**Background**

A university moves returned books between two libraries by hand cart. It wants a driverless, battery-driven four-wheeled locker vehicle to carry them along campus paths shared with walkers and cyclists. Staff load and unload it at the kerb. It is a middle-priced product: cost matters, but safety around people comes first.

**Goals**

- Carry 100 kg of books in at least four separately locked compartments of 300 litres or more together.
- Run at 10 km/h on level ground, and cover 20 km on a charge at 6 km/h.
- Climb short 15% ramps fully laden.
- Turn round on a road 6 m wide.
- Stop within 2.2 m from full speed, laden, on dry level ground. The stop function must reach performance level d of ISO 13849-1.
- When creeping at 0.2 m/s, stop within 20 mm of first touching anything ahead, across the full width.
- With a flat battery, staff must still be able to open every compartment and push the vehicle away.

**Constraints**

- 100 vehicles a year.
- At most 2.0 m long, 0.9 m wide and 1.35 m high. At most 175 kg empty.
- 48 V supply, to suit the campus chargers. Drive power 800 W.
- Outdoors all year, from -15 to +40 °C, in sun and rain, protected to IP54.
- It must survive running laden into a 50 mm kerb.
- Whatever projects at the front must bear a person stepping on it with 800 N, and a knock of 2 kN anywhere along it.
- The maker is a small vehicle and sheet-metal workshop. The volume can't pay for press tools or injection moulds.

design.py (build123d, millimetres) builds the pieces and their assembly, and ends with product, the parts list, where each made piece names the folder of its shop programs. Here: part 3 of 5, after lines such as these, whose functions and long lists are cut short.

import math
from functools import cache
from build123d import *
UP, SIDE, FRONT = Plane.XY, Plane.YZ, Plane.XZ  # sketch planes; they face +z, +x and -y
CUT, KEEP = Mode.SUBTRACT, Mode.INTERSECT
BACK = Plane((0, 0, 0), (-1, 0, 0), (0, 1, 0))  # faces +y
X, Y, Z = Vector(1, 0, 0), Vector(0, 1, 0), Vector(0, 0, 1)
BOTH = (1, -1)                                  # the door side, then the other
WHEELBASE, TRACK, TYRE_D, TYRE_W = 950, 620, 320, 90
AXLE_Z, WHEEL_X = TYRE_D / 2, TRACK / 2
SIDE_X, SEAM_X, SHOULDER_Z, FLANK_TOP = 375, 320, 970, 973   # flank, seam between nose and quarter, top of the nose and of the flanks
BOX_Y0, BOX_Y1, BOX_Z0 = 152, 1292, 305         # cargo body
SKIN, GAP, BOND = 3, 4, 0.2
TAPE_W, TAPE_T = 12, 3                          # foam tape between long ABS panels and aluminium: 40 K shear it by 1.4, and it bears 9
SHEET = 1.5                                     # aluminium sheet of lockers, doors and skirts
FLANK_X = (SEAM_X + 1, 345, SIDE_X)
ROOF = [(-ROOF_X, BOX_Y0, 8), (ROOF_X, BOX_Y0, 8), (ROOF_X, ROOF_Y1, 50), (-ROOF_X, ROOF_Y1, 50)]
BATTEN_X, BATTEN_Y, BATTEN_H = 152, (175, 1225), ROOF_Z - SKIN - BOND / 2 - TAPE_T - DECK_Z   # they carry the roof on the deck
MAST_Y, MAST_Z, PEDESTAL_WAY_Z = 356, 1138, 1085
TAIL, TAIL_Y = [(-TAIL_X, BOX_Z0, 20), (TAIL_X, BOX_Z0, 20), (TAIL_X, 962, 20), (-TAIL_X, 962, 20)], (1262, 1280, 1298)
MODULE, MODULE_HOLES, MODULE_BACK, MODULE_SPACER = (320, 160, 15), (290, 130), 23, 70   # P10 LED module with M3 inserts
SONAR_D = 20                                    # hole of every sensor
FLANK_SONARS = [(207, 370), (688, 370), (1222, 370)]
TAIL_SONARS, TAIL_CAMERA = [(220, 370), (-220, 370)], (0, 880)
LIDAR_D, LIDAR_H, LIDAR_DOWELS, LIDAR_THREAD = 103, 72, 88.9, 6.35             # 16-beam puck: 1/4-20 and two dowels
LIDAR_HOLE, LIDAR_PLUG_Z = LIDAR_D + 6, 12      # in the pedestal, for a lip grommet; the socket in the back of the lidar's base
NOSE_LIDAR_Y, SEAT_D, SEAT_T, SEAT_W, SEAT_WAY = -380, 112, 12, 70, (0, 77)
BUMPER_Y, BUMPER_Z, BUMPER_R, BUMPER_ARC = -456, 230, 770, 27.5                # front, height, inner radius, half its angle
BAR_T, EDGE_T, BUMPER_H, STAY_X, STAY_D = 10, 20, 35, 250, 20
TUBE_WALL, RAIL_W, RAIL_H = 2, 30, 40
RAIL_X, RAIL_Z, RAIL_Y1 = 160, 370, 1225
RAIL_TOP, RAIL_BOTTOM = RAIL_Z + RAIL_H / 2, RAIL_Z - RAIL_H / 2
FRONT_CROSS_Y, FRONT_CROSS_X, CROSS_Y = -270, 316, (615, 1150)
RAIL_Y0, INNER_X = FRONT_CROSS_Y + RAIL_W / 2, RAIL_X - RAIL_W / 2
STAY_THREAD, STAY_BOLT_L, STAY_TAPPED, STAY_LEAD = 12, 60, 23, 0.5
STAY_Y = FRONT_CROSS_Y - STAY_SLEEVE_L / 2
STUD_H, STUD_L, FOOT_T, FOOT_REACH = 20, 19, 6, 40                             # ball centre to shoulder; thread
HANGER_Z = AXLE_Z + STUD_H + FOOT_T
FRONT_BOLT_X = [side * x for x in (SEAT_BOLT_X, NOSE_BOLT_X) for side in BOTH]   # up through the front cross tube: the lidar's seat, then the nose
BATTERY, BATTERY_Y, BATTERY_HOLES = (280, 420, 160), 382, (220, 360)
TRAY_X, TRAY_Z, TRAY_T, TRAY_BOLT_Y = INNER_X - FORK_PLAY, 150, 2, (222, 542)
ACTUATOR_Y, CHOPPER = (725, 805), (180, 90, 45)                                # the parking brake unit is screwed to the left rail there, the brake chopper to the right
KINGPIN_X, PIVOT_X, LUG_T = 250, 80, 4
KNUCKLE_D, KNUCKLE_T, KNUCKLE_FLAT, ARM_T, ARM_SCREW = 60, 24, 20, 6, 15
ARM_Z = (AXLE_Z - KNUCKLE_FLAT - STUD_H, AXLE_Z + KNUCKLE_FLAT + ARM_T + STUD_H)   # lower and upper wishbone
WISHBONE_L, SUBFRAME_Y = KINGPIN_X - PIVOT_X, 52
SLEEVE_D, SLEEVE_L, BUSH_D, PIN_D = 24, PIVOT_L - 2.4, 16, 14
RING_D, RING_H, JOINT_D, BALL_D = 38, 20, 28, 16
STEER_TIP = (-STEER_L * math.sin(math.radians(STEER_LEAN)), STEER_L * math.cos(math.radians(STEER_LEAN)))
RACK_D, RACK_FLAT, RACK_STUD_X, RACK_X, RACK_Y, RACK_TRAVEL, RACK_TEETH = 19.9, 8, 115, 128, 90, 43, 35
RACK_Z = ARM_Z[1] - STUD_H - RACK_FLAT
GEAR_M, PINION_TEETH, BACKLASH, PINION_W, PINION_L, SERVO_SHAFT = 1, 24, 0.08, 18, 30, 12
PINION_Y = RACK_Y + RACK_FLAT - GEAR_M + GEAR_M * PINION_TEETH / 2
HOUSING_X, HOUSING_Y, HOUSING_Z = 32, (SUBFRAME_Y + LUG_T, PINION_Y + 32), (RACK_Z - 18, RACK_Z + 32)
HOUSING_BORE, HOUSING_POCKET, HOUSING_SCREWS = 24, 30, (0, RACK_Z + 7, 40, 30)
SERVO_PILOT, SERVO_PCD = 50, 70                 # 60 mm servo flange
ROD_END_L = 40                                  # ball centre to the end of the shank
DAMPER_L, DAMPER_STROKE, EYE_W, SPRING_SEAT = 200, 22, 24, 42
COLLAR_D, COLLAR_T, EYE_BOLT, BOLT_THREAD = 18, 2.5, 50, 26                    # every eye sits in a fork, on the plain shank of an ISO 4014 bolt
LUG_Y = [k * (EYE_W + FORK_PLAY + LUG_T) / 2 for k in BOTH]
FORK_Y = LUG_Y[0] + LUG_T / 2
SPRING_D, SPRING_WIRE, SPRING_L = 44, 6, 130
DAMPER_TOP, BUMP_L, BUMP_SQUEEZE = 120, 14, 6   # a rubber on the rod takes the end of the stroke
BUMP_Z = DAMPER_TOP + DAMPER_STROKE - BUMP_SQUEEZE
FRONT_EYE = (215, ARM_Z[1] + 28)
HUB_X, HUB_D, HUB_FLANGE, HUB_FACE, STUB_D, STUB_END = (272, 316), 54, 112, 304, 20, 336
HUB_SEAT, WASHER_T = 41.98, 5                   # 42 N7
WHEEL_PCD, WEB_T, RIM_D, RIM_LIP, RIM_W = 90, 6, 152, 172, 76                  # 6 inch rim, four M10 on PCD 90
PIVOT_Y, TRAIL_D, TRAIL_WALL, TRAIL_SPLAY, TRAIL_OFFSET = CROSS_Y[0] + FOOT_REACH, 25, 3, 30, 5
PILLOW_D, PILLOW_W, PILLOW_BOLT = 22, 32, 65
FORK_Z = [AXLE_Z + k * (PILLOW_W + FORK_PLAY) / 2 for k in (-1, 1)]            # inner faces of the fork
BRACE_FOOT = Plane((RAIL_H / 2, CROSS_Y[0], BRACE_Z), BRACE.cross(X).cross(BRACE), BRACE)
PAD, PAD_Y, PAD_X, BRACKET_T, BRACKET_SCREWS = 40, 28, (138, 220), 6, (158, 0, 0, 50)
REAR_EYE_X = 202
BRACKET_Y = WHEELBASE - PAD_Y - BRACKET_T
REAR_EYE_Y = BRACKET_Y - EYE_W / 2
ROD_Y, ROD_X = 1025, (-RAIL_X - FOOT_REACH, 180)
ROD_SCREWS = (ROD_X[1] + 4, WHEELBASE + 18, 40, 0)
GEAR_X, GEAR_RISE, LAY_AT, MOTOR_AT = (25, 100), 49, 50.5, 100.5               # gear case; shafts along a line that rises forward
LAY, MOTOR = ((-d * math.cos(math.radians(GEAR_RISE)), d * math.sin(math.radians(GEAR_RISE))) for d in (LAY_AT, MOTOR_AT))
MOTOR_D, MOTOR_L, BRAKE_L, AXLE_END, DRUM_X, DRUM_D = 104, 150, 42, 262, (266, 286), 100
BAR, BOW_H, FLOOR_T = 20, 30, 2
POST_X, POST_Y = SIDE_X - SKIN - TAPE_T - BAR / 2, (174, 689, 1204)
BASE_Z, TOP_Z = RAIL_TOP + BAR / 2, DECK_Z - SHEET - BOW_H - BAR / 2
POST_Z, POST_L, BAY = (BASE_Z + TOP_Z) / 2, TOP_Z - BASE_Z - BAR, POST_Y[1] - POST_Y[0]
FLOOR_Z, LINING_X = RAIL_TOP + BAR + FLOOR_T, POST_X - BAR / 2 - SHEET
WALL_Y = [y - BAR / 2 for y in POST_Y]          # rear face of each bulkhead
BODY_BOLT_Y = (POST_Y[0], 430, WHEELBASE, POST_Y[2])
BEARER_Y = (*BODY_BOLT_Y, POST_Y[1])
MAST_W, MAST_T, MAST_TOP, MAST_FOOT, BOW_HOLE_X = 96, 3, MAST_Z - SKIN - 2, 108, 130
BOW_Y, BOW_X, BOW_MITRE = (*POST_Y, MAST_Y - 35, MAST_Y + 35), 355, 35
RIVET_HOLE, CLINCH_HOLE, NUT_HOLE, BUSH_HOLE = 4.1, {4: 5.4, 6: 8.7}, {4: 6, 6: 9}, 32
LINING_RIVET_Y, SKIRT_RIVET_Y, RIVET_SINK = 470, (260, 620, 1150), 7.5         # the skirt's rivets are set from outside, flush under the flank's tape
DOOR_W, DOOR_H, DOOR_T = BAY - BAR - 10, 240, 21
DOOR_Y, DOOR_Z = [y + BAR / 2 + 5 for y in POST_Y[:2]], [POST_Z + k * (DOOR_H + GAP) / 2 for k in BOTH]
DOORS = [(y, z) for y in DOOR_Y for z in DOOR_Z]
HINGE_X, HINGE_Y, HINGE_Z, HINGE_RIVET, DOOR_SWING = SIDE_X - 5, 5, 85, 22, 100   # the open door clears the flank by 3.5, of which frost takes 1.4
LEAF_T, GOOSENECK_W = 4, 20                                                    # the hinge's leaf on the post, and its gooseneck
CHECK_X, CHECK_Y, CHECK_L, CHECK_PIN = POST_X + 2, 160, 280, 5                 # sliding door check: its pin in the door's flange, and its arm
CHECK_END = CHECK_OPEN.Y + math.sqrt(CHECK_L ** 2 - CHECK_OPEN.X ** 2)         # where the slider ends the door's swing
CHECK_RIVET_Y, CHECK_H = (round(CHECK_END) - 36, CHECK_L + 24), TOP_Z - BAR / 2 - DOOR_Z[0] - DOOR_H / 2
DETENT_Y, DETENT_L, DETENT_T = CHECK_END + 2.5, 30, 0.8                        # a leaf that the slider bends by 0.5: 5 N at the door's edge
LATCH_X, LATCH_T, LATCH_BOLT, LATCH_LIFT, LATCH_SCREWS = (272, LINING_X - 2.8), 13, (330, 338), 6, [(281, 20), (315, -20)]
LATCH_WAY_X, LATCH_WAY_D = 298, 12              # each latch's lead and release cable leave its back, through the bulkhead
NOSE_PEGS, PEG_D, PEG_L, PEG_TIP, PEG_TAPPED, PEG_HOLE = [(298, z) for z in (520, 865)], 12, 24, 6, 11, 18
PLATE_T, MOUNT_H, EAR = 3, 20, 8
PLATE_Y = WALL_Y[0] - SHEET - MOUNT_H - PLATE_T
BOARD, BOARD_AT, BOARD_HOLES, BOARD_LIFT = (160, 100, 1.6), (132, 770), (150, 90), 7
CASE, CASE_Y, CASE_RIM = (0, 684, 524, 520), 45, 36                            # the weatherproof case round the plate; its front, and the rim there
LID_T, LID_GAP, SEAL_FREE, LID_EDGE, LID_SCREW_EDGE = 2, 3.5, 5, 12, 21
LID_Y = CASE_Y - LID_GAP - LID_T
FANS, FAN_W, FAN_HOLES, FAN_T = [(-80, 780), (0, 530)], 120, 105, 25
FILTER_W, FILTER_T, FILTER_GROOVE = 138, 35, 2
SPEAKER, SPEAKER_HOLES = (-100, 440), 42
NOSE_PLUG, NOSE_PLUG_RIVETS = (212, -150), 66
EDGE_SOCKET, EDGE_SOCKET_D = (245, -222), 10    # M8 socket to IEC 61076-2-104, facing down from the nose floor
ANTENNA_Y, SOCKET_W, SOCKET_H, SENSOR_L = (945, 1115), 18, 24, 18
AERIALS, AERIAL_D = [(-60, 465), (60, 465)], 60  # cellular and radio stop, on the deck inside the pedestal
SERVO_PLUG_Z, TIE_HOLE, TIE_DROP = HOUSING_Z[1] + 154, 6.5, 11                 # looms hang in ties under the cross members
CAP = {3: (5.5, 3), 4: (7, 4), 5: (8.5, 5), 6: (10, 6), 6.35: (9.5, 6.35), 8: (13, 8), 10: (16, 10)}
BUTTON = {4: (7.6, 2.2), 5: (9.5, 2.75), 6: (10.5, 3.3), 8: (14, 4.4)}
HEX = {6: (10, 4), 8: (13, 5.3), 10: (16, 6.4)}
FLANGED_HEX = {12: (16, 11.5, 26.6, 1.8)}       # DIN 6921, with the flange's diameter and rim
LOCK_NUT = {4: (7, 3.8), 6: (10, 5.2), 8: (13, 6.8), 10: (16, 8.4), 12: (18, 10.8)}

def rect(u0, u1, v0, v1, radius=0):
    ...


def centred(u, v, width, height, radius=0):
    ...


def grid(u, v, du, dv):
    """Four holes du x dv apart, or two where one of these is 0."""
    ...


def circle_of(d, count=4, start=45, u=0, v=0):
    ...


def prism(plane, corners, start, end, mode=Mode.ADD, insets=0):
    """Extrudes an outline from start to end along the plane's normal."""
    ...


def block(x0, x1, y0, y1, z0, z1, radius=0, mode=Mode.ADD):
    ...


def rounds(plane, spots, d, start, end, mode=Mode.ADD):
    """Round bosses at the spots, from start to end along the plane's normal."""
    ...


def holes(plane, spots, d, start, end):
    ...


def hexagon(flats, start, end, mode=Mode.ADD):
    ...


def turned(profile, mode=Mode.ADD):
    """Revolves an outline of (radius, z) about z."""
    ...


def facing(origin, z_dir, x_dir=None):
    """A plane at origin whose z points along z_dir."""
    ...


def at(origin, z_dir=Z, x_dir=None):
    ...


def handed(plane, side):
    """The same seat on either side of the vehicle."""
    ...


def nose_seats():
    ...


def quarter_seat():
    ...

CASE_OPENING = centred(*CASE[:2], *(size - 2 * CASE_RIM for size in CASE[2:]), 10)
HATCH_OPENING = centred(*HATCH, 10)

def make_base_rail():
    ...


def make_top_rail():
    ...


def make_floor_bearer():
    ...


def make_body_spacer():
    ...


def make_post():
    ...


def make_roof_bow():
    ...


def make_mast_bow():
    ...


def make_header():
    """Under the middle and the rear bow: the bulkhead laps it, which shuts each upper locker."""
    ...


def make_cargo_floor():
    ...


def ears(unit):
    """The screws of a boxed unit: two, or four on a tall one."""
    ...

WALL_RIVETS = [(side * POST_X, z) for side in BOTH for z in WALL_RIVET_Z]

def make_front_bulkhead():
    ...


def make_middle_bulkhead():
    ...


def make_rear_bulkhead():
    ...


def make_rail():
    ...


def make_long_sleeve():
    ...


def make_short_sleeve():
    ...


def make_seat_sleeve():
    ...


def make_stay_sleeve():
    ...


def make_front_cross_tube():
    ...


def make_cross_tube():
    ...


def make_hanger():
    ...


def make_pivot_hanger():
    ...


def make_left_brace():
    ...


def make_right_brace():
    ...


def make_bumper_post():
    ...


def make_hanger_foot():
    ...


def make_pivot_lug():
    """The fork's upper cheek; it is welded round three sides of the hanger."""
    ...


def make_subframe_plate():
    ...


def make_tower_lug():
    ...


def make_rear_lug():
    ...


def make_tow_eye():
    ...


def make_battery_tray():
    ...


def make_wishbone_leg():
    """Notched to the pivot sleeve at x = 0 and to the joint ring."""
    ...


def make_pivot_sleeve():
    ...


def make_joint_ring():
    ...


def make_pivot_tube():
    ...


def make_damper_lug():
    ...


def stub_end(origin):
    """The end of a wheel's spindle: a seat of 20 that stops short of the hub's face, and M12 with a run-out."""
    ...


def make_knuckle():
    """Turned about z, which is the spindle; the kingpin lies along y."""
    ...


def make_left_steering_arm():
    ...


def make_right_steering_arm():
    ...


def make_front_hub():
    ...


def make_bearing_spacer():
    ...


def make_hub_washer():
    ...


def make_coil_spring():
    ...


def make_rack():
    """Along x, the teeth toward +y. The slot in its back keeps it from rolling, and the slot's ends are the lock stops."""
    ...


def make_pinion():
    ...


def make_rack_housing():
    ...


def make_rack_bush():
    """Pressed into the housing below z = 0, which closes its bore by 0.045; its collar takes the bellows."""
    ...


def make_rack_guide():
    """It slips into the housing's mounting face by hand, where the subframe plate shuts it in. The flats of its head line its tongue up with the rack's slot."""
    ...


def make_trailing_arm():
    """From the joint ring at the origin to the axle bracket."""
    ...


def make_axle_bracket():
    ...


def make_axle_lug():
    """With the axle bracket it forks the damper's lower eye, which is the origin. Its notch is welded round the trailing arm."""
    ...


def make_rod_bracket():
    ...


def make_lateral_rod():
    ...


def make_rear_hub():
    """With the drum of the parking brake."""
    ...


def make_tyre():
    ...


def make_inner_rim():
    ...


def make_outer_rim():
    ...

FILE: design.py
def ring(bore, outside, width):
    with BuildPart() as part:
        turned(rect(bore / 2, outside / 2, 0, width))
    return part.part


def flanged_bush(bore, outside, length, flange, thick):
    """The flange stands on z = 0, the barrel hangs below."""
    with BuildPart() as bush:
        turned([(bore / 2, -length), (outside / 2, -length), (outside / 2, 0), (flange / 2, 0), (flange / 2, thick), (bore / 2, thick)])
    return bush.part


# ======== Bought: ball joints (the ball at the origin, the stud along +z) and dampers (the lower eye at the origin)
def make_ball_stud():
    with BuildPart() as stud:
        Sphere(BALL_D / 2)
        rounds(UP, [(0, 0)], 9, 0, STUD_H)
        hexagon(14, STUD_H - 4, STUD_H)
        rounds(UP, [(0, 0)], 10, STUD_H, STUD_H + STUD_L)
    return stud.part


def ball_seat():
    Sphere(BALL_D / 2 + 0.03, mode=CUT)
    turned([(0, 4), (6.6, 4), (10.2, 13), (0, 13)], CUT)


def joint_shell():
    """Pressed into a joint ring up to its collar, with a groove for the circlip."""
    r, h = JOINT_D / 2 + 0.02, RING_H / 2
    turned([(0, -h - 3), (r - 0.1, -h - 3), (r - 0.1, -h - 1.6), (13.3, -h - 1.6), (13.3, -h), (r, -h), (r, h), (16, h), (16, h + 1.5), (0, h + 1.5)])


def make_joint_socket():
    with BuildPart() as socket:
        joint_shell()
        ball_seat()
    return socket.part


def make_pillow_socket():
    with BuildPart() as socket:
        joint_shell()
        Sphere(PILLOW_D / 2 + 0.03, mode=CUT)
        turned([(0, -13), (12, -13), (8.5, -6), (8.5, 6), (12, 13), (0, 13)], CUT)
    return socket.part


def make_circlip():
    with BuildPart() as clip:
        turned(rect(13.3, 16.5, -RING_H / 2 - 1.5, -RING_H / 2))
        block(-2, 2, 0, RING_D, -RING_H, 0, mode=CUT)
    return clip.part


def make_rod_end():
    with BuildPart() as end:
        turned([(0, -11), (12.5, -11, 4), (12.5, 9, 2), (0, 9)])
        rounds(SIDE, [(0, 0)], 15, 0, ROD_END_L)
        holes(SIDE, [(0, 0)], 10, ROD_END_L - 22, ROD_END_L)
        ball_seat()
    return end.part


def make_tie_rod():
    with BuildPart() as rod:
        rounds(UP, [(0, 0)], 10, -30, 30)
        hexagon(13, -4, 4)
    return rod.part


def damper_eye(z):
    rounds(FRONT, [(0, z)], 26, -6, 6)
    with Locations((0, 0, z)):
        Sphere(9.53, rotation=(90, 0, 0), mode=CUT)


def make_damper_body():
    with BuildPart() as body:
        turned([(0, 10), (5.5, 10), (5.5, 24), (14, 32), (14, SPRING_SEAT - 5), (24, SPRING_SEAT - 5), (24, SPRING_SEAT), (15, SPRING_SEAT), (15, DAMPER_TOP), (5.05, DAMPER_TOP), (5.05, 114), (11, 114), (11, 114 - 8 - 2 * DAMPER_STROKE), (0, 114 - 8 - 2 * DAMPER_STROKE)])
        damper_eye(0)
    return body.part


def make_damper_rod():
    piston, seat = 114 - DAMPER_STROKE, SPRING_SEAT + SPRING_L
    with BuildPart() as rod:
        turned([(0, piston - 8), (10.95, piston - 8), (10.95, piston), (5, piston), (5, BUMP_Z + BUMP_L), (11, BUMP_Z + BUMP_L), (15, seat), (24, seat), (24, seat + 4), (5.5, seat + 7), (5.5, DAMPER_L - 10), (0, DAMPER_L - 10)])
        damper_eye(DAMPER_L)
    return rod.part


def make_bump_rubber():
    with BuildPart() as rubber:
        turned([(5, 0), (8.5, 0, 1), (11, BUMP_L), (5, BUMP_L)])
    return rubber.part


def eye_ball(d, neck, width):
    """A hardened ball with a collar at each end: 25 kN in the bolt press the fork with 175 MPa."""
    r, h = COLLAR_D / 2, width / 2
    end = [(neck / 2, h - COLLAR_T), (r, h - COLLAR_T), (r, h - 0.5), (r - 0.5, h), (0, h)]
    with BuildPart() as ball:
        Sphere(d / 2)
        turned([*((u, -z) for u, z in end[::-1]), *end])
        holes(UP, [(0, 0)], 10.1, -width, width)
    return ball.part


def make_damper_ball():
    return eye_ball(19, 13, EYE_W)


def make_pillow_ball():
    return eye_ball(PILLOW_D, 14, PILLOW_W)


BELLOWS_L = RACK_STUD_X - 12 - HOUSING_X


def make_bellows():
    folds = [(13.6, 0), (13.6, 9), *((17 if k % 2 else 12, 9 + 7 * k) for k in range(1, 8)), (9.7, BELLOWS_L - 6), (9.7, BELLOWS_L)]   # both cuffs stretch by 3 %
    with BuildPart() as bellows:
        turned([*((r + 1.5, z) for r, z in folds), *folds[::-1]])
    return bellows.part


# ======== Bought: steering servo (its flange on z = 0)
def make_steering_servo():
    with BuildPart() as servo:
        prism(UP, centred(0, 0, 60, 60, 4), 0, 8)
        rounds(UP, [(0, 0)], SERVO_PILOT - 0.04, -3, 0)
        rounds(UP, [(0, 0)], 58, 8, 70)         # planetary stages, 50:1
        prism(UP, centred(0, 0, 42, 42, 6), 70, 140)
        rounds(UP, [(0, 0)], 40, 140, 168)      # absolute encoder and drive
        holes(UP, circle_of(SERVO_PCD), 5.5, 0, 8)
        holes(UP, [(0, 0)], 17.1, -3, 4)
        holes(UP, [(0, 0)], 30.1, 3.9, 20.1)
    return servo.part


SERVO_SEAT = RACK_Z - PINION_W / 2 - HOUSING_Z[1]


def make_servo_shaft():
    with BuildPart() as shaft:
        turned([(0, SERVO_SEAT), (SERVO_SHAFT / 2, SERVO_SEAT), (SERVO_SHAFT / 2, SERVO_SEAT + PINION_L), (8.5, SERVO_SEAT + PINION_L), (8.5, 4), (15, 4), (15, 20), (0, 20)])
        block(3.5, 8, -2, 2, SERVO_SEAT + 3, SERVO_SEAT + 25, mode=CUT)
    return shaft.part


def key(size, length):
    with BuildPart() as part:
        block(0, size, 0.015 - size / 2, size / 2 - 0.015, 0, length)
    return part.part


# ======== Bought: transaxle with motor and brakes, about the middle of the rear axle
def gear_case(inset, start, end, mode=Mode.ADD):
    with BuildSketch(SIDE.offset(start)) as sketch:
        with Locations((MOTOR[0] / 2, MOTOR[1] / 2)):
            SlotCenterToCenter(MOTOR_AT, 100 - 2 * inset, rotation=-GEAR_RISE)
    extrude(sketch.sketch, end - start, mode=mode)


def make_transaxle_case():
    with BuildPart() as case:
        gear_case(0, *GEAR_X)
        fillet(case.edges().filter_by(Axis.X, reverse=True), 6)
        rounds(SIDE, [(0, 0)], PAD - 2, -AXLE_END, AXLE_END)
        for side in BOTH:
            block(side * PAD_X[0], side * PAD_X[1], -PAD_Y, PAD_Y, -PAD / 2, PAD / 2)
            block(side * PAD_X[0], side * 172, -PAD_Y, -6, -36, 36)
            rounds(SIDE, [(0, 0)], 58, side * 232, side * AXLE_END)
            holes(SIDE, [(0, 0)], 47, side * (AXLE_END - 14), side * AXLE_END)
            holes(FRONT, [(side * x, z) for x, z in grid(*BRACKET_SCREWS)], 8, 11, PAD_Y)
            holes(FRONT, [(side * REAR_EYE_X, 0)], 10, 11.5, PAD_Y)
        holes(UP, [(x, y - WHEELBASE) for x, y in grid(*ROD_SCREWS)], 8, 4, PAD / 2)
        gear_case(5, GEAR_X[0] + 8, GEAR_X[1] - 8, CUT)
        holes(SIDE, [(0, 0)], STUB_D + 0.2, -AXLE_END, AXLE_END)
        holes(SIDE, [LAY], 12.1, GEAR_X[0] + 3, GEAR_X[1] - 3)
        holes(SIDE, [MOTOR], 20, GEAR_X[0], GEAR_X[0] + 10)
    return case.part


def make_differential():
    """Cage and final wheel; z = 0 is the case's motor face."""
    with BuildPart() as cage:
        turned([(10.05, 8.1), (18, 8.1), (18, 12), (10.6, 12), (10.6, 26), (30, 30), (30, 48), (40, 48), (40, 64), (18, 64), (18, 66.9), (10.05, 66.9)])
    return cage.part


def make_layshaft():
    with BuildPart() as shaft:
        turned([(0, 3.1), (6, 3.1), (6, 13), (39.5, 13), (39.5, 25), (10, 25), (10, 65), (6, 65), (6, 71.9), (0, 71.9)])
    return shaft.part


def half_shaft(start):
    """z = 0 is the middle of the axle."""
    with BuildPart() as shaft:
        turned([(0, start), (STUB_D / 2, start), (STUB_D / 2, AXLE_END), (13, AXLE_END), (13, DRUM_X[1]), (STUB_D / 2, DRUM_X[1]), *stub_end(0)])
        block(6.5, 12, -3, 3, DRUM_X[1] + 3, DRUM_X[1] + 25, mode=CUT)
    return shaft.part


def make_drive_motor():
    """z = 0 is its face; it lies toward -z."""
    r = MOTOR_D / 2
    with BuildPart() as motor:
        turned([(7.05, -MOTOR_L), (r, -MOTOR_L, 4), (r, 14 - MOTOR_L), (r - 2, 14 - MOTOR_L), (r - 2, -14), (r, -14), (r, 0, 2), (7.05, 0), (7.05, -16), (28, -16), (28, 16 - MOTOR_L), (7.05, 16 - MOTOR_L)])
    return motor.part


def make_motor_rotor():
    tail = -MOTOR_L
    with BuildPart() as rotor:                  # brake disc, magnets, pinion
        turned([(0, tail - 14), (34, tail - 14), (34, tail - 7), (7, tail - 7), (7, tail + 16.1), (27, tail + 16.1), (27, -16.1), (7, -16.1), (7, 12), (9, 12), (9, 26), (0, 26)])
    return rotor.part


def make_motor_brake():
    with BuildPart() as brake:
        turned([(0, -BRAKE_L), (44, -BRAKE_L, 4), (44, 0), (8, 0), (8, -6.8), (36, -6.8), (36, -14.2), (0, -14.2)])
        block(40, 75, -4, 4, -28, -22)          # hand release
    return brake.part


def make_brake_shoes():
    with BuildPart() as shoes:
        turned(rect(17, HUB_FLANGE / 2, 0, 3))
        turned(rect(DRUM_D / 2 - 8, DRUM_D / 2 + 1.5, 3, 21))
        block(-DRUM_D, DRUM_D, -8, 8, 3, 21, mode=CUT)
    return shoes.part


def make_brake_actuator():
    with BuildPart() as actuator:
        block(-48, 0, ACTUATOR_Y[0] - 20, ACTUATOR_Y[1] + 20, -16, 34, 5)
        rounds(BACK, [(24, -3)], 38, ACTUATOR_Y[0] - 60, ACTUATOR_Y[0])
        holes(SIDE, [(y, 0) for y in ACTUATOR_Y], 8, -14, 0)
    return actuator.part


def make_brake_chopper():
    """Its resistor is potted in the finned case. x = 0 lies on the rail."""
    (length, height, depth), middle, top = CHOPPER, sum(ACTUATOR_Y) / 2, 16
    with BuildPart() as chopper:
        prism(SIDE, centred(middle, top - height / 2, length, height, 5), -depth, 0)
        with Locations((-depth, middle, top - height / 2)), GridLocations(0, 12, 1, 14):
            Box(40, 8, height, mode=CUT)
        holes(SIDE, [(y, 0) for y in ACTUATOR_Y], 8, -14, 0)
    return chopper.part


# ======== Bought: hinges (about their pin) and latches (y = 0 on the bulkhead)
JAMB = POST_Y[0] + BAR / 2 - DOOR_Y[0] - HINGE_Y


def make_hinge_post_leaf():
    sweep = math.hypot(SIDE_X - HINGE_X, HINGE_Y) + 0.6   # the door's front edge swings inside the gooseneck
    heel, h = POST_X - BAR / 2 + TUBE_WALL - HINGE_X, GOOSENECK_W / 2
    with BuildPart() as leaf:
        block(heel, -5, JAMB, JAMB + LEAF_T, -HINGE_RIVET - 7, HINGE_RIVET + 7)
        prism(UP, [(-sweep - 5, JAMB), (-5, JAMB), (-5, 3.3), (-sweep - 5, 3.3, 4)], -h, h)
        holes(UP, [(0, 0)], 2 * sweep, -DOOR_H, DOOR_H)
        block(-sweep - 1, 0, -1.5, 3.3, -h, h)
        rounds(UP, [(0, 0)], 6.6, -h, h)
        rounds(UP, [(0, 0)], 3.5, -15, 15)
        holes(FRONT, grid(POST_X - HINGE_X, 0, 0, 2 * HINGE_RIVET), RIVET_HOLE, 0, -JAMB)
    return leaf.part


def make_hinge_door_leaf():
    skin, h = SIDE_X - SHEET - HINGE_X, GOOSENECK_W / 2 + 0.1
    with BuildPart() as leaf:
        block(skin - 2, skin, 0, 24, -25, 25)
        rounds(UP, [(0, 0)], 6.6, -15, 15)
        block(-5, 5, -5, 4, -h, h, mode=CUT)
        holes(UP, [(0, 0)], 3.56, -15, 15)
    return leaf.part


def make_check_arm():
    """About its pin; z = 0 is the outside of the door's flange. 100 N at the edge of the open door pull on it with 420 N."""
    r = CHECK_PIN / 2
    with BuildPart() as arm:
        block(-6, 6, -7, CHECK_L + 7, 1, 3, 5)
        turned([(0, -3.7), (r, -3.7), (r, -2.45), (2, -2.45), (2, -1.7), (r, -1.7), (r, 0.05), (4.5, 0.05), (4.5, 1), (0, 1)])
        rounds(UP, [(0, CHECK_L)], CHECK_PIN, 3, 6)
        rounds(UP, [(0, CHECK_L)], 9, 6, 8.5)
    return arm.part


def make_check_track():
    with BuildPart() as track:
        block(-7, 7, CHECK_RIVET_Y[0] - 7, CHECK_RIVET_Y[1] + 7, CHECK_H - SHEET, CHECK_H, 5)
        block(-7, 8, CHECK_END - 16, CHECK_L + 14, 3.1, CHECK_H, 3)
        for width, floor in ((CHECK_PIN + 0.1, 3), (10, 5.9)):
            with BuildSketch(UP.offset(floor)) as slot:
                with Locations((0, (CHECK_END + CHECK_L + 3) / 2)):
                    SlotCenterToCenter(CHECK_L + 3 - CHECK_END, width, rotation=90)
            extrude(slot.sketch, CHECK_H, mode=CUT)
        for depth, half in ((DETENT_T, DETENT_L / 2), (1.6, DETENT_L / 2 - 2)):   # the detent's seat, and its room to bend
            block(4.9, 5 + depth, DETENT_Y - half, DETENT_Y + half, 5.9, CHECK_H, mode=CUT)
        holes(UP, [(0, y) for y in CHECK_RIVET_Y], RIVET_HOLE, 0, CHECK_H)
    return track.part


def make_check_detent():
    """Its hump stands behind the slider of the open door."""
    with BuildPart() as leaf:
        block(5, 5 + DETENT_T, -DETENT_L / 2, DETENT_L / 2, 0, 3)
        rounds(UP, [(6, 0)], 4, 0, 3)
        holes(UP, [(6, 0)], 4 - 2 * DETENT_T, 0, 3)
        block(5 + DETENT_T, 9, -3, 3, 0, 3, mode=CUT)
    return leaf.part


def make_check_clip():
    with BuildPart() as clip:
        turned(rect(2, 4.5, 0, 0.7))
        block(0, 5, -1.67, 1.67, 0, 1, mode=CUT)
    return clip.part


def make_latch_case():
    with BuildPart() as case:
        prism(FRONT, rect(*LATCH_X, -29, 29, 3), 0, LATCH_T)
        rounds(FRONT, [(LATCH_WAY_X, 0)], LATCH_WAY_D, -6, 0)
        block(313, LATCH_X[1], -8, -1.5, -9, 9, mode=CUT)   # wide enough for the arc that the striker swings in
        block(LATCH_BOLT[0] - 0.05, LATCH_BOLT[1] + 0.05, -10.05, -1.95, 2, 20 + LATCH_LIFT, mode=CUT)
        holes(FRONT, LATCH_SCREWS, 4.5, 0, LATCH_T)
    return case.part


def make_latch_bolt():
    with BuildPart() as bolt:
        block(*LATCH_BOLT, -10, -2, 2, 20)
    return bolt.part


# ======== Bought: sensors and electrics. Each stands on z = 0
def make_lidar_body():
    r = LIDAR_D / 2
    with BuildPart() as body:
        turned([(0, 0), (r, 0, 1), (r, 17), (6, 17), (6, 56), (r, 56), (r, LIDAR_H - 2, 4), (0, LIDAR_H)])
        rounds(UP, grid(0, 0, LIDAR_DOWELS, 0), 4, -3, 0)
        holes(UP, [(0, 0)], LIDAR_THREAD, 0, 10)
        holes(SIDE, [(0, LIDAR_PLUG_Z)], 8, r - 6, r)
    return body.part


def make_lidar_window():
    with BuildPart() as window:
        turned(rect(LIDAR_D / 2 - 3, LIDAR_D / 2 - 1, 17, 56))
    return window.part


def make_lidar_rotor():
    with BuildPart() as rotor:
        turned(rect(6.05, 44, 17.1, 55.9))
        block(-50, 50, -50, -34, 22, 56, mode=CUT)
    return rotor.part


def sensor_can(bezel, proud, face):
    """A sensor that is bedded in sealant in a hole of 20."""
    with BuildPart() as sensor:
        turned([(0, -SENSOR_L), (SONAR_D / 2 - 1, -SENSOR_L), (SONAR_D / 2 - 0.05, 2 - SENSOR_L), (SONAR_D / 2 - 0.05, 0), (bezel / 2, 0), (bezel / 2 - 1.5, proud), (face / 2, proud), (face / 2, proud - 0.6), (0, proud - 0.6)])
    return sensor.part


def make_led_module():
    with BuildPart() as module:
        prism(UP, centred(0, 0, *MODULE[:2]), 0, MODULE[2])
        holes(UP, grid(0, 0, *MODULE_HOLES), 3, 0, 8)
    return module.part


def make_module_spacer():
    with BuildPart() as spacer:
        hexagon(5.5, 0, MODULE_SPACER)
        rounds(UP, [(0, 0)], 3, MODULE_SPACER, MODULE_SPACER + 6)
        holes(UP, [(0, 0)], 3, 0, 9)
    return spacer.part


def led_bar(length):
    with BuildPart() as bar:
        prism(UP, centred(0, 0, 22, length - 22, 3), -6, 0)
    return bar.part


def boxed(unit, fins=0):
    """A cased unit with two ears, cooling fins, and a row of sockets along its lower side."""
    _, _, width, height, depth = unit
    with BuildPart() as case:
        prism(UP, centred(0, 0, width + 4 * EAR, height - 10, 4), 0, 3)
        prism(UP, centred(0, 0, width, height, 4), 0, depth)
        block(8 - width / 2, width / 2 - 8, -height / 2 - SOCKET_W, 0, 0, SOCKET_H)
        if fins:
            with BuildSketch(UP.offset(depth - 6)) as grooves:
                with GridLocations((width - 10) / fins, 0, fins, 1):
                    Rectangle((width - 10) / fins - 3, height)
            extrude(grooves.sketch, 6, mode=CUT)
        holes(UP, ears((0, 0, *unit[2:])), 4.5, 0, 3)
    return case.part


def make_fan():
    with BuildPart() as fan:
        prism(UP, centred(0, 0, FAN_W, FAN_W, 6), 0, FAN_T)
        turned(rect(24, FAN_W / 2 - 2, 0, FAN_T), CUT)
        with Locations((0, 0, FAN_T / 2)), PolarLocations(40, 7):
            Box(37, 22, 1.6, rotation=(40, 0, 0))
        holes(UP, grid(0, 0, FAN_HOLES, FAN_HOLES), 4.4, 0, FAN_T)
    return fan.part


def make_air_filter():                          # a louvred hood over the fan; its mat isn't drawn
    with BuildPart() as guard:
        prism(UP, centred(0, 0, FILTER_W, FILTER_W, 10), 0, FILTER_T)
        prism(UP, centred(0, 0, FILTER_W, FILTER_W, 10), 0, FILTER_GROOVE, CUT, 1.5)
        prism(UP, centred(0, 0, FAN_W + 1, FAN_W + 1, 6), 0, FAN_T, CUT)
        holes(UP, [(0, 0)], FAN_W, 0, FILTER_T - 3)
        with Locations((0, 0, FILTER_T - 1.5)), GridLocations(0, 8, 1, 10):
            Box(88, 4.8, 9, rotation=(40, 0, 0), mode=CUT)
        holes(UP, grid(0, 0, FAN_HOLES, FAN_HOLES)[::3], 4.4, 0, FILTER_T)
        holes(UP, grid(0, 0, FAN_HOLES, FAN_HOLES)[1:3], 9, 0, FAN_T + 3)
    return guard.part


def make_speaker():
    with BuildPart() as speaker:
        prism(UP, centred(0, 0, 52, 52, 5), 0, 3)
        turned([(0, -27), (20, -27), (20, -13), (16, -13), (22.5, 0), (0, 0)])
        turned([(0, -5), (7, -7), (21, 3), (0, 3)], CUT)
        holes(UP, grid(0, 0, SPEAKER_HOLES, SPEAKER_HOLES), 4.4, 0, 3)
    return speaker.part


def make_battery():
    width, length, height = BATTERY
    with BuildPart() as battery:
        prism(UP, centred(0, 0, width - 4, length - 4, 10), 0, height - 20)
        prism(UP, centred(0, 0, width, length, 12), height - 20, height)
        block(-125, -70, length / 2 - 5, length / 2 + 16, height - 50, height - 24)   # keyed power socket
        holes(UP, grid(0, 0, *BATTERY_HOLES), 8, 0, 14)
    return battery.part


def grommet(hole):
    """3 % tight in its hole, with a barb behind the panel. It is slit to go round leads that have their plugs on, and seals and grips them."""
    r = hole / 2
    with BuildPart() as part:
        turned([(0, 0.5), (r - 2, 0.5), (r - 2, -5.5), (r - 0.5, -5.5), (r + 1, -3.2), (1.03 * r, -3.2), (1.03 * r, 0), (r + 2.5, 0), (r + 2.5, 1.5), (0, 1.5)])
    return part.part


def make_peg_grommet():
    r = 1.03 * PEG_HOLE / 2
    with BuildPart() as part:
        turned([(PEG_D / 2, -3.2), (r + 0.7, -3.2), (r + 0.7, -SHEET), (r, -SHEET), (r, 0), (r + 2.5, 0), (r + 2.5, 2), (PEG_D / 2, 2)])
    return part.part


def make_nose_socket():
    with BuildPart() as socket:
        prism(UP, centred(0, 0, NOSE_PLUG_RIVETS + 14, 20, 4), 0, 2)
        block(-21, 21, -18, 18, 0, 30, 3)
        block(-17, 17, -18, -4, 4, 26, mode=CUT)
        holes(UP, grid(0, 0, NOSE_PLUG_RIVETS, 0), RIVET_HOLE, 0, 2)
    return socket.part


def make_nose_plug():
    with BuildPart() as plug:
        block(-16.9, 16.9, -18, -4.5, 4.1, 25.9)
        block(-20, 20, -42, -18, 2, 29, 2)
        block(-5, 5, -36, -30, 29, 32)          # latch
        block(-5, 5, -36, -8, 30, 32)
    return plug.part


def make_edge_socket():
    """Its flange stands on z = 0."""
    r = EDGE_SOCKET_D / 2
    with BuildPart() as socket:
        turned([(0, -12), (r, -12), (r, 0), (6.5, 0), (6.5, 3), (4, 3), (4, -4), (2.7, -4), (2.7, 2.5), (0, 2.5)])
    return socket.part


def make_edge_plug():
    with BuildPart() as plug:
        turned([(0, 3), (2.8, 3), (2.8, -4), (4, -4), (4, 3.5), (5, 3.5), (5, 12), (4.5, 12), (4.5, 24), (3, 32), (0, 32)])
    return plug.part


def make_loom_tie():
    """Its barbed foot snaps into a wall of 2 below z = 0; the loom runs along y."""
    r = TIE_HOLE / 2
    with BuildPart() as tie:
        turned([(0, -7), (r - 1, -7), (r + 0.4, -TUBE_WALL - 0.05), (r - 0.05, -TUBE_WALL - 0.05), (r - 0.05, 0), (7, 0), (5, 2.5), (0, 2.5)])
        block(-1.75, 1.75, -5, 5, -7, 0, mode=CUT)
        rounds(FRONT, [(0, TIE_DROP)], 18.6, -2.4, 2.4)
        holes(FRONT, [(0, TIE_DROP)], 16, -3, 3)
    return tie.part


def seal_round(opening):                        # squeezed from 5 to 3.5
    with BuildPart() as seal:
        prism(FRONT, opening, 0, SEAL_FREE, insets=-8)
        prism(FRONT, opening, 0, SEAL_FREE, CUT)
    return seal.part


def make_lid_seal():
    return seal_round(CASE_OPENING)


def make_hatch_seal():
    return seal_round(HATCH_OPENING)


def make_shoulder_seal():                       # it rises once the flank is on, and is squeezed from 7 to 5
    with BuildPart() as seal:
        block(-5, 5, WALL_Y[0], WALL_Y[2] + BAR, 0, 7)
    return seal.part


def make_flank_tape():
    """Along both rails and the three posts."""
    with BuildPart() as tape:
        prism(UP, rect(POST_Y[0], POST_Y[2], BASE_Z, TOP_Z), 0, TAPE_T, insets=-TAPE_W / 2)
        for bay in zip(POST_Y, POST_Y[1:]):
            prism(UP, rect(*bay, BASE_Z, TOP_Z), 0, TAPE_T, CUT, TAPE_W / 2)
    return tape.part


def make_roof_tape():
    """All round under the rim, and under both battens."""
    with BuildPart() as tape:
        prism(UP, ROOF, 0, TAPE_T)
        prism(UP, ROOF, 0, TAPE_T, CUT, TAPE_W)
        for side in BOTH:
            block(side * BATTEN_X - TAPE_W / 2, side * BATTEN_X + TAPE_W / 2, BOX_Y0, BATTEN_Y[1], 0, TAPE_T)
    return tape.part


def make_case_tape():
    with BuildPart() as tape:
        prism(FRONT, centred(*CASE), 0, TAPE_T, insets=-TAPE_W)
        prism(FRONT, centred(*CASE), 0, TAPE_T, CUT)
    return tape.part


def make_lidar_seal():
    """Its groove grips the pedestal's edge below z = 0. Its lip lies on the lidar's base, and centres the pedestal while that is bonded."""
    r, lip = LIDAR_HOLE / 2, LIDAR_D / 2 - 0.6
    with BuildPart() as seal:
        turned([(r - 1.5, -SKIN - 1.2), (r + 1, -SKIN - 1.2), (r + 1, -SKIN), (r + 0.3, -SKIN), (r + 0.3, 0), (r + 2, 0), (r + 2, 1), (lip, 2.8), (lip, 1.3), (r - 1.5, 0)])
    return seal.part


def make_filter_seal():                         # squeezed from 3 to 2
    with BuildPart() as seal:
        prism(UP, centred(0, 0, FILTER_W, FILTER_W, 10), 0, 3, insets=2)
        prism(UP, centred(0, 0, FAN_W + 2, FAN_W + 2, 6), 0, 3, CUT)
    return seal.part


def make_antenna():
    with BuildPart() as antenna:
        turned([(0, 0), (45, 0), (45, 12, 4), (25, 24, 20), (0, 24)])
    return antenna.part


def make_aerial():
    with BuildPart() as aerial:
        turned([(0, 0), (AERIAL_D / 2, 0), (AERIAL_D / 2 - 3, 26, 8), (0, 26)])
    return aerial.part


def panel_barrel(collar):
    """The body of a 22 mm panel part, threaded M22 x 1.5."""
    turned([(0, -36), (9.5, -36), (9.5, -14), (11, -14), (11, 0), (15, 0), (15, collar, 1), (0, collar)])


def make_stop_body():
    with BuildPart() as body:
        panel_barrel(11)
        turned([(0, -8), (7, -8), (7, 0), (5.05, 0), (5.05, 11), (0, 11)], CUT)
    return body.part


def make_stop_head():
    with BuildPart() as head:
        turned([(0, -3), (6.9, -3), (6.9, 0), (5, 0), (5, 16), (20, 16), (20, 27, 6), (0, 31)])
    return head.part


def make_key_switch():
    with BuildPart() as switch:
        panel_barrel(9)
        block(-1, 1, -4, 4, 2, 9, mode=CUT)
    return switch.part


def make_charge_socket():
    with BuildPart() as socket:
        panel_barrel(4)
        turned([(0, 4), (13, 4), (13, 16, 3), (0, 16)])   # screw cap
    return socket.part


def make_release_pull():
    with BuildPart() as pull:
        panel_barrel(4)
        turned([(0, 4), (8, 4), (8, 16), (16, 18), (16, 26, 3), (0, 26)])
        block(-1, 1, -4, 4, 19, 26, mode=CUT)
    return pull.part


def make_rubber_mount():
    with BuildPart() as mount:
        rounds(UP, [(0, 0)], 20, 0, MOUNT_H)
        rounds(UP, [(0, 0)], 6, MOUNT_H, MOUNT_H + 18)
        holes(UP, [(0, 0)], 6, 0, 6)
    return mount.part


# ======== Bought: fasteners. A screw bears on z = 0 with its shank toward -z; nuts stand on z = 0
@cache
def screw(heads, d, length):
    with BuildPart() as part:
        rounds(UP, [(0, 0)], d, -length, 0)
        if heads == "hex":
            hexagon(HEX[d][0], 0, HEX[d][1])
        elif heads == "sunk":
            turned([(0, -1.12 * d), (1.12 * d, 0), (0, 0)])
            hexagon(2 * d / 3, -0.44 * d, 0, CUT)
        else:
            across, high = (CAP if heads == "cap" else BUTTON)[d]
            turned([(0, 0), (across / 2, 0), *([(across / 2, high, d / 10)] if heads == "cap" else [(across / 2, 0.3 * high), (0.22 * across, high)]), (0, high)])
            hexagon(d * (0.78 if heads == "cap" else 0.6), 0.45 * high, high, CUT)
    return part.part


def make_body_bolt():
    with BuildPart() as bolt:
        with Locations((0, 0, 1.5)):
            add(screw("button", 8, 41.5))
        rounds(UP, [(0, 0)], 17.8, 0, 1.5)
    return bolt.part


def make_stay_bolt():
    flats, high, flange, rim = FLANGED_HEX[STAY_THREAD]
    with BuildPart() as bolt:
        rounds(UP, [(0, 0)], STAY_THREAD, -STAY_BOLT_L, 0)
        turned([(0, 0), (flange / 2, 0), (flange / 2, rim), (STAY_THREAD / 2, 0.45 * high), (0, 0.45 * high)])
        hexagon(flats, 0, high)
    return bolt.part


@cache
def nut(d, flats, high, collar=0):
    with BuildPart() as part:
        hexagon(flats, 0, high)
        if collar:
            turned([(0, high), (0.47 * flats, high), (0.4 * flats, high + collar), (0, high + collar)])
        holes(UP, [(0, 0)], d, 0, high + collar)
    return part.part


def lock_nut(d):
    return nut(d, *LOCK_NUT[d], 0.3 * d)


@cache
def clinch_nut(d):
    return flanged_bush(d, CLINCH_HOLE[d], 0.9, *{4: (7.9, 2), 6: (11, 4)}[d])


@cache
def rivet_nut(d, head, grip):
    """As set, with a closed end; the head stands on z = 0."""
    r = NUT_HOLE[d] / 2
    with BuildPart() as part:
        turned([(0, -14), (r, -14), (r, -grip - 1.5), (1.35 * r, -grip - 1), (1.35 * r, -grip), (r, -grip), (r, 0), (d + 0.5, 0), (d + 0.5, head), (0.6 * d, head), (0.6 * d, -4.5), (d / 2, -4.5), (d / 2, -13), (0, -13)])
    return part.part


@cache
def blind_rivet(grip, sunk=False):
    head = [(2, 2 - RIVET_SINK / 2), (RIVET_SINK / 2, 0), (0, 0)] if sunk else [(2, 0), (4, 0), (4, 0.5), (1.2, 1.4), (0, 1.4)]
    with BuildPart() as rivet:
        turned([(0, -grip - 4), (2.1, -grip - 4), (2.9, -grip - 1.6), (2.7, -grip), (2, -grip), *head])
    return rivet.part


# ======== Places
def standing(side, x, y, z, thickness):
    """A flat plate across the vehicle with its middle at y; the other side's is the same plate turned round."""
    return at((side * x, y + side * thickness / 2, z), -Y * side, X * side)


def on(plane, u=0, v=0, w=0):
    return Location(plane) * Pos(u, v, w)


WISHBONES = [(side, z) for side in BOTH for z in ARM_Z]
KINGPIN_BALLS = [at((side * KINGPIN_X, 0, z), Z if z < AXLE_Z else -Z) for side, z in WISHBONES]
PIVOT = Vector(0, PIVOT_Y, AXLE_Z)
AXLE = Vector(0, WHEELBASE, AXLE_Z)
TIE_RODS = [(Vector(side * RACK_STUD_X, RACK_Y, ARM_Z[1]), Vector(side * (KINGPIN_X + STEER_TIP[0]), STEER_TIP[1], ARM_Z[1])) for side in BOTH]

LATERAL_ROD = tuple(Vector(x, ROD_Y, AXLE_Z) for x in ROD_X)
ROD_ENDS = [(a, (b - a).normalized(), up) for ends, up in ((TIE_RODS[0], -Z), (TIE_RODS[1], -Z), (LATERAL_ROD, Z)) for a, b in (ends, ends[::-1])]
LEFT_ENDS, RIGHT_ENDS = ROD_ENDS[0:4:2], [*ROD_ENDS[1:4:2], *ROD_ENDS[4:]]     # by their threads: the tie rods are left-handed at the rack
DAMPERS = [*(Vector(side * FRONT_EYE[0], 0, FRONT_EYE[1]) for side in BOTH), *(Vector(side * REAR_EYE_X, REAR_EYE_Y, AXLE_Z) for side in BOTH)]
EYES = [eye + Z * up for eye in DAMPERS for up in (0, DAMPER_L)]
EYE_HEADS = [-Y] * 4 + [-Y, Y] * 2              # the side that each eye's bolt goes in from
WHEELS = [facing((0, y, AXLE_Z), X * side) for y in (0, WHEELBASE) for side in BOTH]
LIDARS = [Vector(0, MAST_Y, MAST_TOP), Vector(0, NOSE_LIDAR_Y, RAIL_BOTTOM)]
HINGES = [Vector(HINGE_X, y + HINGE_Y, z + k * HINGE_Z) for y, z in DOORS for k in BOTH]
CHECKS = [facing((CHECK_X, y + CHECK_Y, z + up * DOOR_H / 2), Z * up, X * up) for y in DOOR_Y for z, up in zip(DOOR_Z, BOTH)]
LATCHES = [Vector(0, y - SHEET, z) for y in WALL_Y[1:] for z in DOOR_Z]
MOTOR_FACE, LAY_FACE = (facing(AXLE + Vector(GEAR_X[0], *spot), X) for spot in (MOTOR, LAY))
SERVO_FACE = facing((0, PINION_Y, HOUSING_Z[1]), Z)
BOARD_FACE = facing((BOARD_AT[0], PLATE_Y - BOARD_LIFT, BOARD_AT[1]), -Y)


def on_plate(spot, lift=0):
    return at((spot[0], PLATE_Y - lift, spot[1]), -Y)


def on_lid(spot, lift=0):
    return at((spot[0], LID_Y - lift, spot[1]), -Y)


def on_rear_wall(spot, lift=0):
    return at((spot[0], WALL_Y[2] + lift, spot[1]), Y)


def on_tail(spot, lift=0):
    return at((spot[0], TAIL_Y[2] + lift, spot[1]), Y)


def sonar_seats():
    flanks = [facing((side * FLANK_X[2], y, z), X * side) for side in BOTH for y, z in FLANK_SONARS]
    return [*nose_seats(), *(handed(quarter_seat(), side) for side in BOTH), *flanks, *(Plane(on_tail(spot)) for spot in TAIL_SONARS)]


if __name__ == "__main__":
    once = cache(lambda make, *sizes: make(*sizes))
    assembly = Compound(children=[
        *[Pos(side * RAIL_X, 0, RAIL_Z) * once(make_rail) for side in BOTH],  # Rail
        Pos(0, FRONT_CROSS_Y, RAIL_Z) * make_front_cross_tube(),  # Front cross tube-1
        *[Pos(0, y, RAIL_Z) * once(make_cross_tube) for y in CROSS_Y],  # Cross tube
        Pos(0, CROSS_Y[0], FORK_Z[0]) * make_pivot_hanger(),  # Pivot hanger-1
        Pos(0, CROSS_Y[0], FORK_Z[1]) * make_pivot_lug(),  # Pivot lug-1
        on(BRACE_FOOT) * make_left_brace(),  # Left brace-1
        on(handed(BRACE_FOOT, -1)) * make_right_brace(),  # Right brace-1
        at((-RAIL_X, ROD_Y, HANGER_Z), Z, Y) * make_hanger(),  # Hanger-1
        Pos(0, CROSS_Y[0], FORK_Z[0] - FOOT_T) * once(make_hanger_foot),  # Hanger foot-1
        at((-RAIL_X, ROD_Y, HANGER_Z - FOOT_T), Z, Y) * once(make_hanger_foot),  # Hanger foot-2
        *[Pos(side * STAY_X, FRONT_CROSS_Y, HANGER_Z) * once(make_bumper_post) for side in BOTH],  # Bumper post
        *[Pos(side * RAIL_X, y, RAIL_BOTTOM) * once(make_long_sleeve) for side in BOTH for y in BODY_BOLT_Y],  # Long sleeve
        *[at((side * INNER_X, y, RAIL_Z), X * side) * once(make_short_sleeve) for side in BOTH for y in (*TRAY_BOLT_Y, *ACTUATOR_Y)],  # Short sleeve
        *[at((side * STAY_X, STAY_Y, BUMPER_Z), Y) * once(make_stay_sleeve) for side in BOTH],  # Stay sleeve
        *[Pos(x, FRONT_CROSS_Y, RAIL_BOTTOM) * once(make_seat_sleeve) for x in FRONT_BOLT_X],  # Seat sleeve
        *[standing(1, 0, k * (SUBFRAME_Y + LUG_T / 2), 0, LUG_T) * once(make_subframe_plate) for k in BOTH],  # Subframe plate
        *[standing(side, FRONT_EYE[0], y, FRONT_EYE[1] + DAMPER_L, LUG_T) * once(make_tower_lug) for side in BOTH for y in LUG_Y],  # Tower lug
        *[standing(side, REAR_EYE_X, REAR_EYE_Y + y, AXLE_Z + DAMPER_L, LUG_T) * once(make_rear_lug) for side in BOTH for y in LUG_Y],  # Rear lug
        *[on(SIDE, w=side * RAIL_X - BRACKET_T / 2) * once(make_tow_eye) for side in BOTH],  # Tow eye

        *[at((side * PIVOT_X, 0, z), Y) * once(make_pivot_sleeve) for side, z in WISHBONES],  # Pivot sleeve
        *[at((side * PIVOT_X, 0, z), Z * k, X * side) * once(make_wishbone_leg) for side, z in WISHBONES for k in BOTH],  # Wishbone leg
        *[place * once(make_joint_ring) for place in (*KINGPIN_BALLS, Pos(PIVOT))],  # Joint ring
        *[standing(side, FRONT_EYE[0], y, FRONT_EYE[1], LUG_T) * once(make_damper_lug) for side in BOTH for y in LUG_Y],  # Damper lug
        *[at((side * PIVOT_X, k * SLEEVE_L / 2, z), Y * k) * once(flanged_bush, PIN_D, BUSH_D + 0.06, 16, 22, 1) for side, z in WISHBONES for k in BOTH],  # Pivot bush
        *[at((side * PIVOT_X, 0, z), Y) * once(make_pivot_tube) for side, z in WISHBONES],  # Pivot tube
        *[at((side * PIVOT_X, SUBFRAME_Y + LUG_T, z), Y) * screw("hex", 10, 130) for side, z in WISHBONES],  # Pivot bolt
        *[at((side * PIVOT_X, -SUBFRAME_Y - LUG_T, z), -Y) * lock_nut(10) for side, z in WISHBONES],  # Pivot nut
        *[place * once(make_joint_socket) for place in KINGPIN_BALLS],  # Ball joint socket
        *[place * once(make_ball_stud) for place in KINGPIN_BALLS],  # Ball joint stud
        *[place * once(make_circlip) for place in (*KINGPIN_BALLS, Pos(PIVOT))],  # Circlip
        *[on(wheel, w=KINGPIN_X) * once(make_knuckle) for wheel in WHEELS[:2]],  # Knuckle
        Pos(KINGPIN_X, 0, AXLE_Z + KNUCKLE_FLAT) * make_left_steering_arm(),  # Left steering arm-1
        Pos(-KINGPIN_X, 0, AXLE_Z + KNUCKLE_FLAT) * make_right_steering_arm(),  # Right steering arm-1
        *[Pos(side * KINGPIN_X, k * ARM_SCREW, ARM_Z[1] - STUD_H) * screw("sunk", 6, 16) for side in BOTH for k in BOTH],  # Arm screw
        *[Pos(eye) * once(make_damper_body) for eye in DAMPERS],  # Damper body
        *[Pos(eye) * once(make_damper_rod) for eye in DAMPERS],  # Damper rod
        *[Pos(eye + Z * BUMP_Z) * once(make_bump_rubber) for eye in DAMPERS],  # Bump rubber
        *[Pos(eye + Z * SPRING_SEAT) * once(make_coil_spring) for eye in DAMPERS],  # Coil spring
        *[at(eye, Y) * once(make_damper_ball) for eye in EYES],  # Damper eye ball
        *[at(eye + head * FORK_Y, head) * screw("hex", 10, EYE_BOLT) for eye, head in zip(EYES, EYE_HEADS)],  # Damper bolt
        *[at(EYES[k] - EYE_HEADS[k] * FORK_Y, -EYE_HEADS[k]) * lock_nut(10) for k in (0, 1, 2, 3, 5, 7)],  # Damper nut

        Pos() * make_rack_housing(),  # Rack housing-1
        *[at((x, SUBFRAME_Y, z), -Y) * screw("cap", 6, 16) for x, z in grid(*HOUSING_SCREWS)],  # Housing bolt
        *[at((side * HOUSING_X, RACK_Y, RACK_Z), X * side) * once(make_rack_bush) for side in BOTH],  # Rack bush
        *[at((side * HOUSING_X, RACK_Y, RACK_Z), X * side) * once(make_bellows) for side in BOTH],  # Bellows
        Pos(0, RACK_Y, RACK_Z) * make_rack(),  # Rack-1
        at((0, HOUSING_Y[0], RACK_Z), Y) * make_rack_guide(),  # Rack guide-1
        on(SERVO_FACE, w=SERVO_SEAT) * make_pinion(),  # Pinion-1
        on(SERVO_FACE, 3.5, 0, SERVO_SEAT + 3) * key(4, 22),  # Pinion key-1
        on(SERVO_FACE, -SERVO_SHAFT / 2 - 5, 0, SERVO_SEAT + PINION_L - 6) * Rot(0, -90, 0) * ring(0, 4, -5),  # Pinion set screw-1
        on(SERVO_FACE) * make_steering_servo(),  # Steering servo-1
        on(SERVO_FACE) * make_servo_shaft(),  # Servo shaft-1
        *[on(SERVO_FACE, u, v, 8) * screw("cap", 5, 16) for u, v in circle_of(SERVO_PCD)],  # Servo screw
        *[at(ball, up, way) * once(make_rod_end) for ball, way, up in RIGHT_ENDS],  # Rod end
        *[at(ball, up) * once(make_ball_stud) for ball, way, up in RIGHT_ENDS],  # Rod end stud
        *[at(ball + way * ROD_END_L, way) * nut(10, 16, 5) for ball, way, up in RIGHT_ENDS],  # Jam nut
        *[at(ball, up, way) * once(make_rod_end) for ball, way, up in LEFT_ENDS],  # Left-hand rod end
        *[at(ball, up) * once(make_ball_stud) for ball, way, up in LEFT_ENDS],  # Left-hand rod end stud
        *[at(ball + way * ROD_END_L, way) * nut(10, 16, 5) for ball, way, up in LEFT_ENDS],  # Left-hand jam nut
        *[at((a + b) / 2, b - a) * once(make_tie_rod) for a, b in TIE_RODS],  # Tie rod
        *[at(ball + up * (STUD_H + t), up) * lock_nut(10) for ball, up, t in ((TIE_RODS[0][1], -Z, ARM_T), (TIE_RODS[1][1], -Z, ARM_T), *((b, Z, FOOT_T) for b in LATERAL_ROD))],  # Stud nut

        *[at(PIVOT, Z * side, X * side) * once(make_trailing_arm) for side in BOTH],  # Trailing arm
        *[standing(side, 0, BRACKET_Y + BRACKET_T / 2, AXLE_Z, BRACKET_T) * once(make_axle_bracket) for side in BOTH],  # Axle bracket
        *[standing(side, REAR_EYE_X, REAR_EYE_Y + LUG_Y[1], AXLE_Z, LUG_T) * once(make_axle_lug) for side in BOTH],  # Axle lug
        Pos(PIVOT) * make_pillow_socket(),  # Pillow socket-1
        Pos(PIVOT) * make_pillow_ball(),  # Pillow ball-1
        Pos(0, PIVOT_Y, FORK_Z[1] + FOOT_T) * screw("hex", 10, PILLOW_BOLT),  # Pillow bolt-1
        at((0, PIVOT_Y, FORK_Z[0] - FOOT_T), -Z) * lock_nut(10),  # Pillow nut-1
        *[at((side * x, BRACKET_Y, AXLE_Z + z), -Y) * screw("cap", 8, 20) for side in BOTH for x, z in grid(*BRACKET_SCREWS)],  # Axle screw
        Pos(0, 0, AXLE_Z + PAD / 2) * make_rod_bracket(),  # Rod bracket-1
        *[Pos(x, y, AXLE_Z + PAD / 2 + FOOT_T) * screw("cap", 8, 20) for x, y in grid(*ROD_SCREWS)],  # Axle screw
        at((LATERAL_ROD[0] + LATERAL_ROD[1]) / 2, X) * make_lateral_rod(),  # Lateral rod-1
        Pos(AXLE) * make_transaxle_case(),  # Transaxle case-1
        on(WHEELS[2], w=GEAR_X[0]) * make_differential(),  # Differential-1
        on(LAY_FACE) * make_layshaft(),  # Layshaft-1
        on(WHEELS[2]) * half_shaft(GEAR_X[0] + 42),  # Left half shaft-1
        on(WHEELS[3]) * half_shaft(-GEAR_X[0] - 36),  # Right half shaft-1
        *[on(wheel, w=AXLE_END - 14) * once(ring, 29.1, 47, 14) for wheel in WHEELS[2:]],  # Axle bearing outer ring
        *[on(wheel, w=AXLE_END - 14) * once(ring, 20, 29, 14) for wheel in WHEELS[2:]],  # Axle bearing inner ring
        *[on(wheel, w=AXLE_END) * once(make_brake_shoes) for wheel in WHEELS[2:]],  # Brake shoes
        on(MOTOR_FACE) * make_drive_motor(),  # Drive motor-1
        on(MOTOR_FACE) * make_motor_rotor(),  # Motor rotor-1
        on(MOTOR_FACE, w=-MOTOR_L) * make_motor_brake(),  # Motor brake-1
        Pos(INNER_X, 0, RAIL_Z) * make_brake_actuator(),  # Parking brake unit-1
        Pos(-RAIL_X - RAIL_W / 2, 0, RAIL_Z) * make_brake_chopper(),  # Brake chopper-1
        *[at((side * RAIL_X + RAIL_W / 2, y, RAIL_Z), X) * screw("hex", 8, 40) for side in BOTH for y in ACTUATOR_Y],  # Brake unit screw

        *[on(wheel, w=HUB_FACE) * once(make_front_hub) for wheel in WHEELS[:2]],  # Front hub
        *[on(wheel, w=x) * once(ring, 27.1, 42, 12) for wheel in WHEELS[:2] for x in (HUB_X[0], HUB_X[1] - 12)],  # Hub bearing outer ring
        *[on(wheel, w=x) * once(ring, 20, 27, 12) for wheel in WHEELS[:2] for x in (HUB_X[0], HUB_X[1] - 12)],  # Hub bearing inner ring
        *[on(wheel, w=HUB_X[0] + 12) * once(make_bearing_spacer) for wheel in WHEELS[:2]],  # Bearing spacer
        *[on(wheel, w=HUB_FACE) * once(make_rear_hub) for wheel in WHEELS[2:]],  # Rear hub
        *[on(wheel, 6.5, 0, DRUM_X[1] + 3) * once(key, 6, 22) for wheel in WHEELS[2:]],  # Hub key
        *[on(wheel, w=HUB_X[1]) * once(make_hub_washer) for wheel in WHEELS],  # Hub washer
        *[on(wheel, w=HUB_X[1] + WASHER_T) * lock_nut(12) for wheel in WHEELS],  # Hub nut
        *[on(wheel, w=WHEEL_X) * once(make_inner_rim) for wheel in WHEELS],  # Inner rim
        *[on(wheel, w=WHEEL_X) * once(make_outer_rim) for wheel in WHEELS],  # Outer rim
        *[on(wheel, w=WHEEL_X) * once(make_tyre) for wheel in WHEELS],  # Tyre
        *[on(wheel, u, v, HUB_FACE + WEB_T) * screw("cap", 10, 16) for wheel in WHEELS for u, v in circle_of(WHEEL_PCD)],  # Wheel bolt

        Pos(0, BATTERY_Y) * make_battery_tray(),  # Battery tray-1
        Pos(0, BATTERY_Y, TRAY_Z + TRAY_T) * make_battery(),  # Battery-1
        *[at((x, y, TRAY_Z), -Z) * screw("button", 8, 12) for x, y in grid(0, BATTERY_Y, *BATTERY_HOLES)],  # Battery screw
        *[at((side * (RAIL_X + RAIL_W / 2), y, RAIL_Z), X * side) * screw("hex", 8, 45) for side in BOTH for y in TRAY_BOLT_Y],  # Tray bolt
        *[at((side * (TRAY_X - TRAY_T), y, RAIL_Z), -X * side) * lock_nut(8) for side in BOTH for y in TRAY_BOLT_Y],  # Tray nut

        *[at((side * POST_X, 0, BASE_Z), Z * side, X * side) * once(make_base_rail) for side in BOTH],  # Base rail
        *[Pos(0, y, BASE_Z) * once(make_floor_bearer) for y in BEARER_Y],  # Floor bearer
        *[at((side * POST_X, y, POST_Z), Z * side, X * side) * once(make_post) for side in BOTH for y in POST_Y],  # Post
        *[Pos(side * POST_X, 0, TOP_Z) * once(make_top_rail) for side in BOTH],  # Top rail
        *[Pos(0, y, TOP_Z + (BAR + BOW_H) / 2) * once(make_roof_bow) for y in POST_Y],  # Roof bow
        *[Pos(0, y, TOP_Z + (BAR + BOW_H) / 2) * once(make_mast_bow) for y in BOW_Y[3:]],  # Mast bow
        *[Pos(0, y, TOP_Z + (BAR - BOW_H) / 2) * once(make_header) for y in POST_Y[1:]],  # Header
        Pos(0, 0, FLOOR_Z - FLOOR_T) * make_cargo_floor(),  # Cargo floor-1
        *[Pos(side * RAIL_X, y, FLOOR_Z) * once(make_body_bolt) for side in BOTH for y in BODY_BOLT_Y],  # Body bolt
        *[Pos(side * RAIL_X, y, RAIL_TOP + TUBE_WALL) * once(make_body_spacer) for side in BOTH for y in BODY_BOLT_Y],  # Body spacer
        Pos(0, WALL_Y[0]) * make_front_bulkhead(),  # Front bulkhead-1
        Pos(0, WALL_Y[1]) * make_middle_bulkhead(),  # Middle bulkhead-1
        Pos(0, WALL_Y[2]) * make_rear_bulkhead(),  # Rear bulkhead-1
        *[at((x, y - SHEET, z), -Y) * blind_rivet(3.5) for y in WALL_Y for x, z in WALL_RIVETS],  # Bulkhead rivet
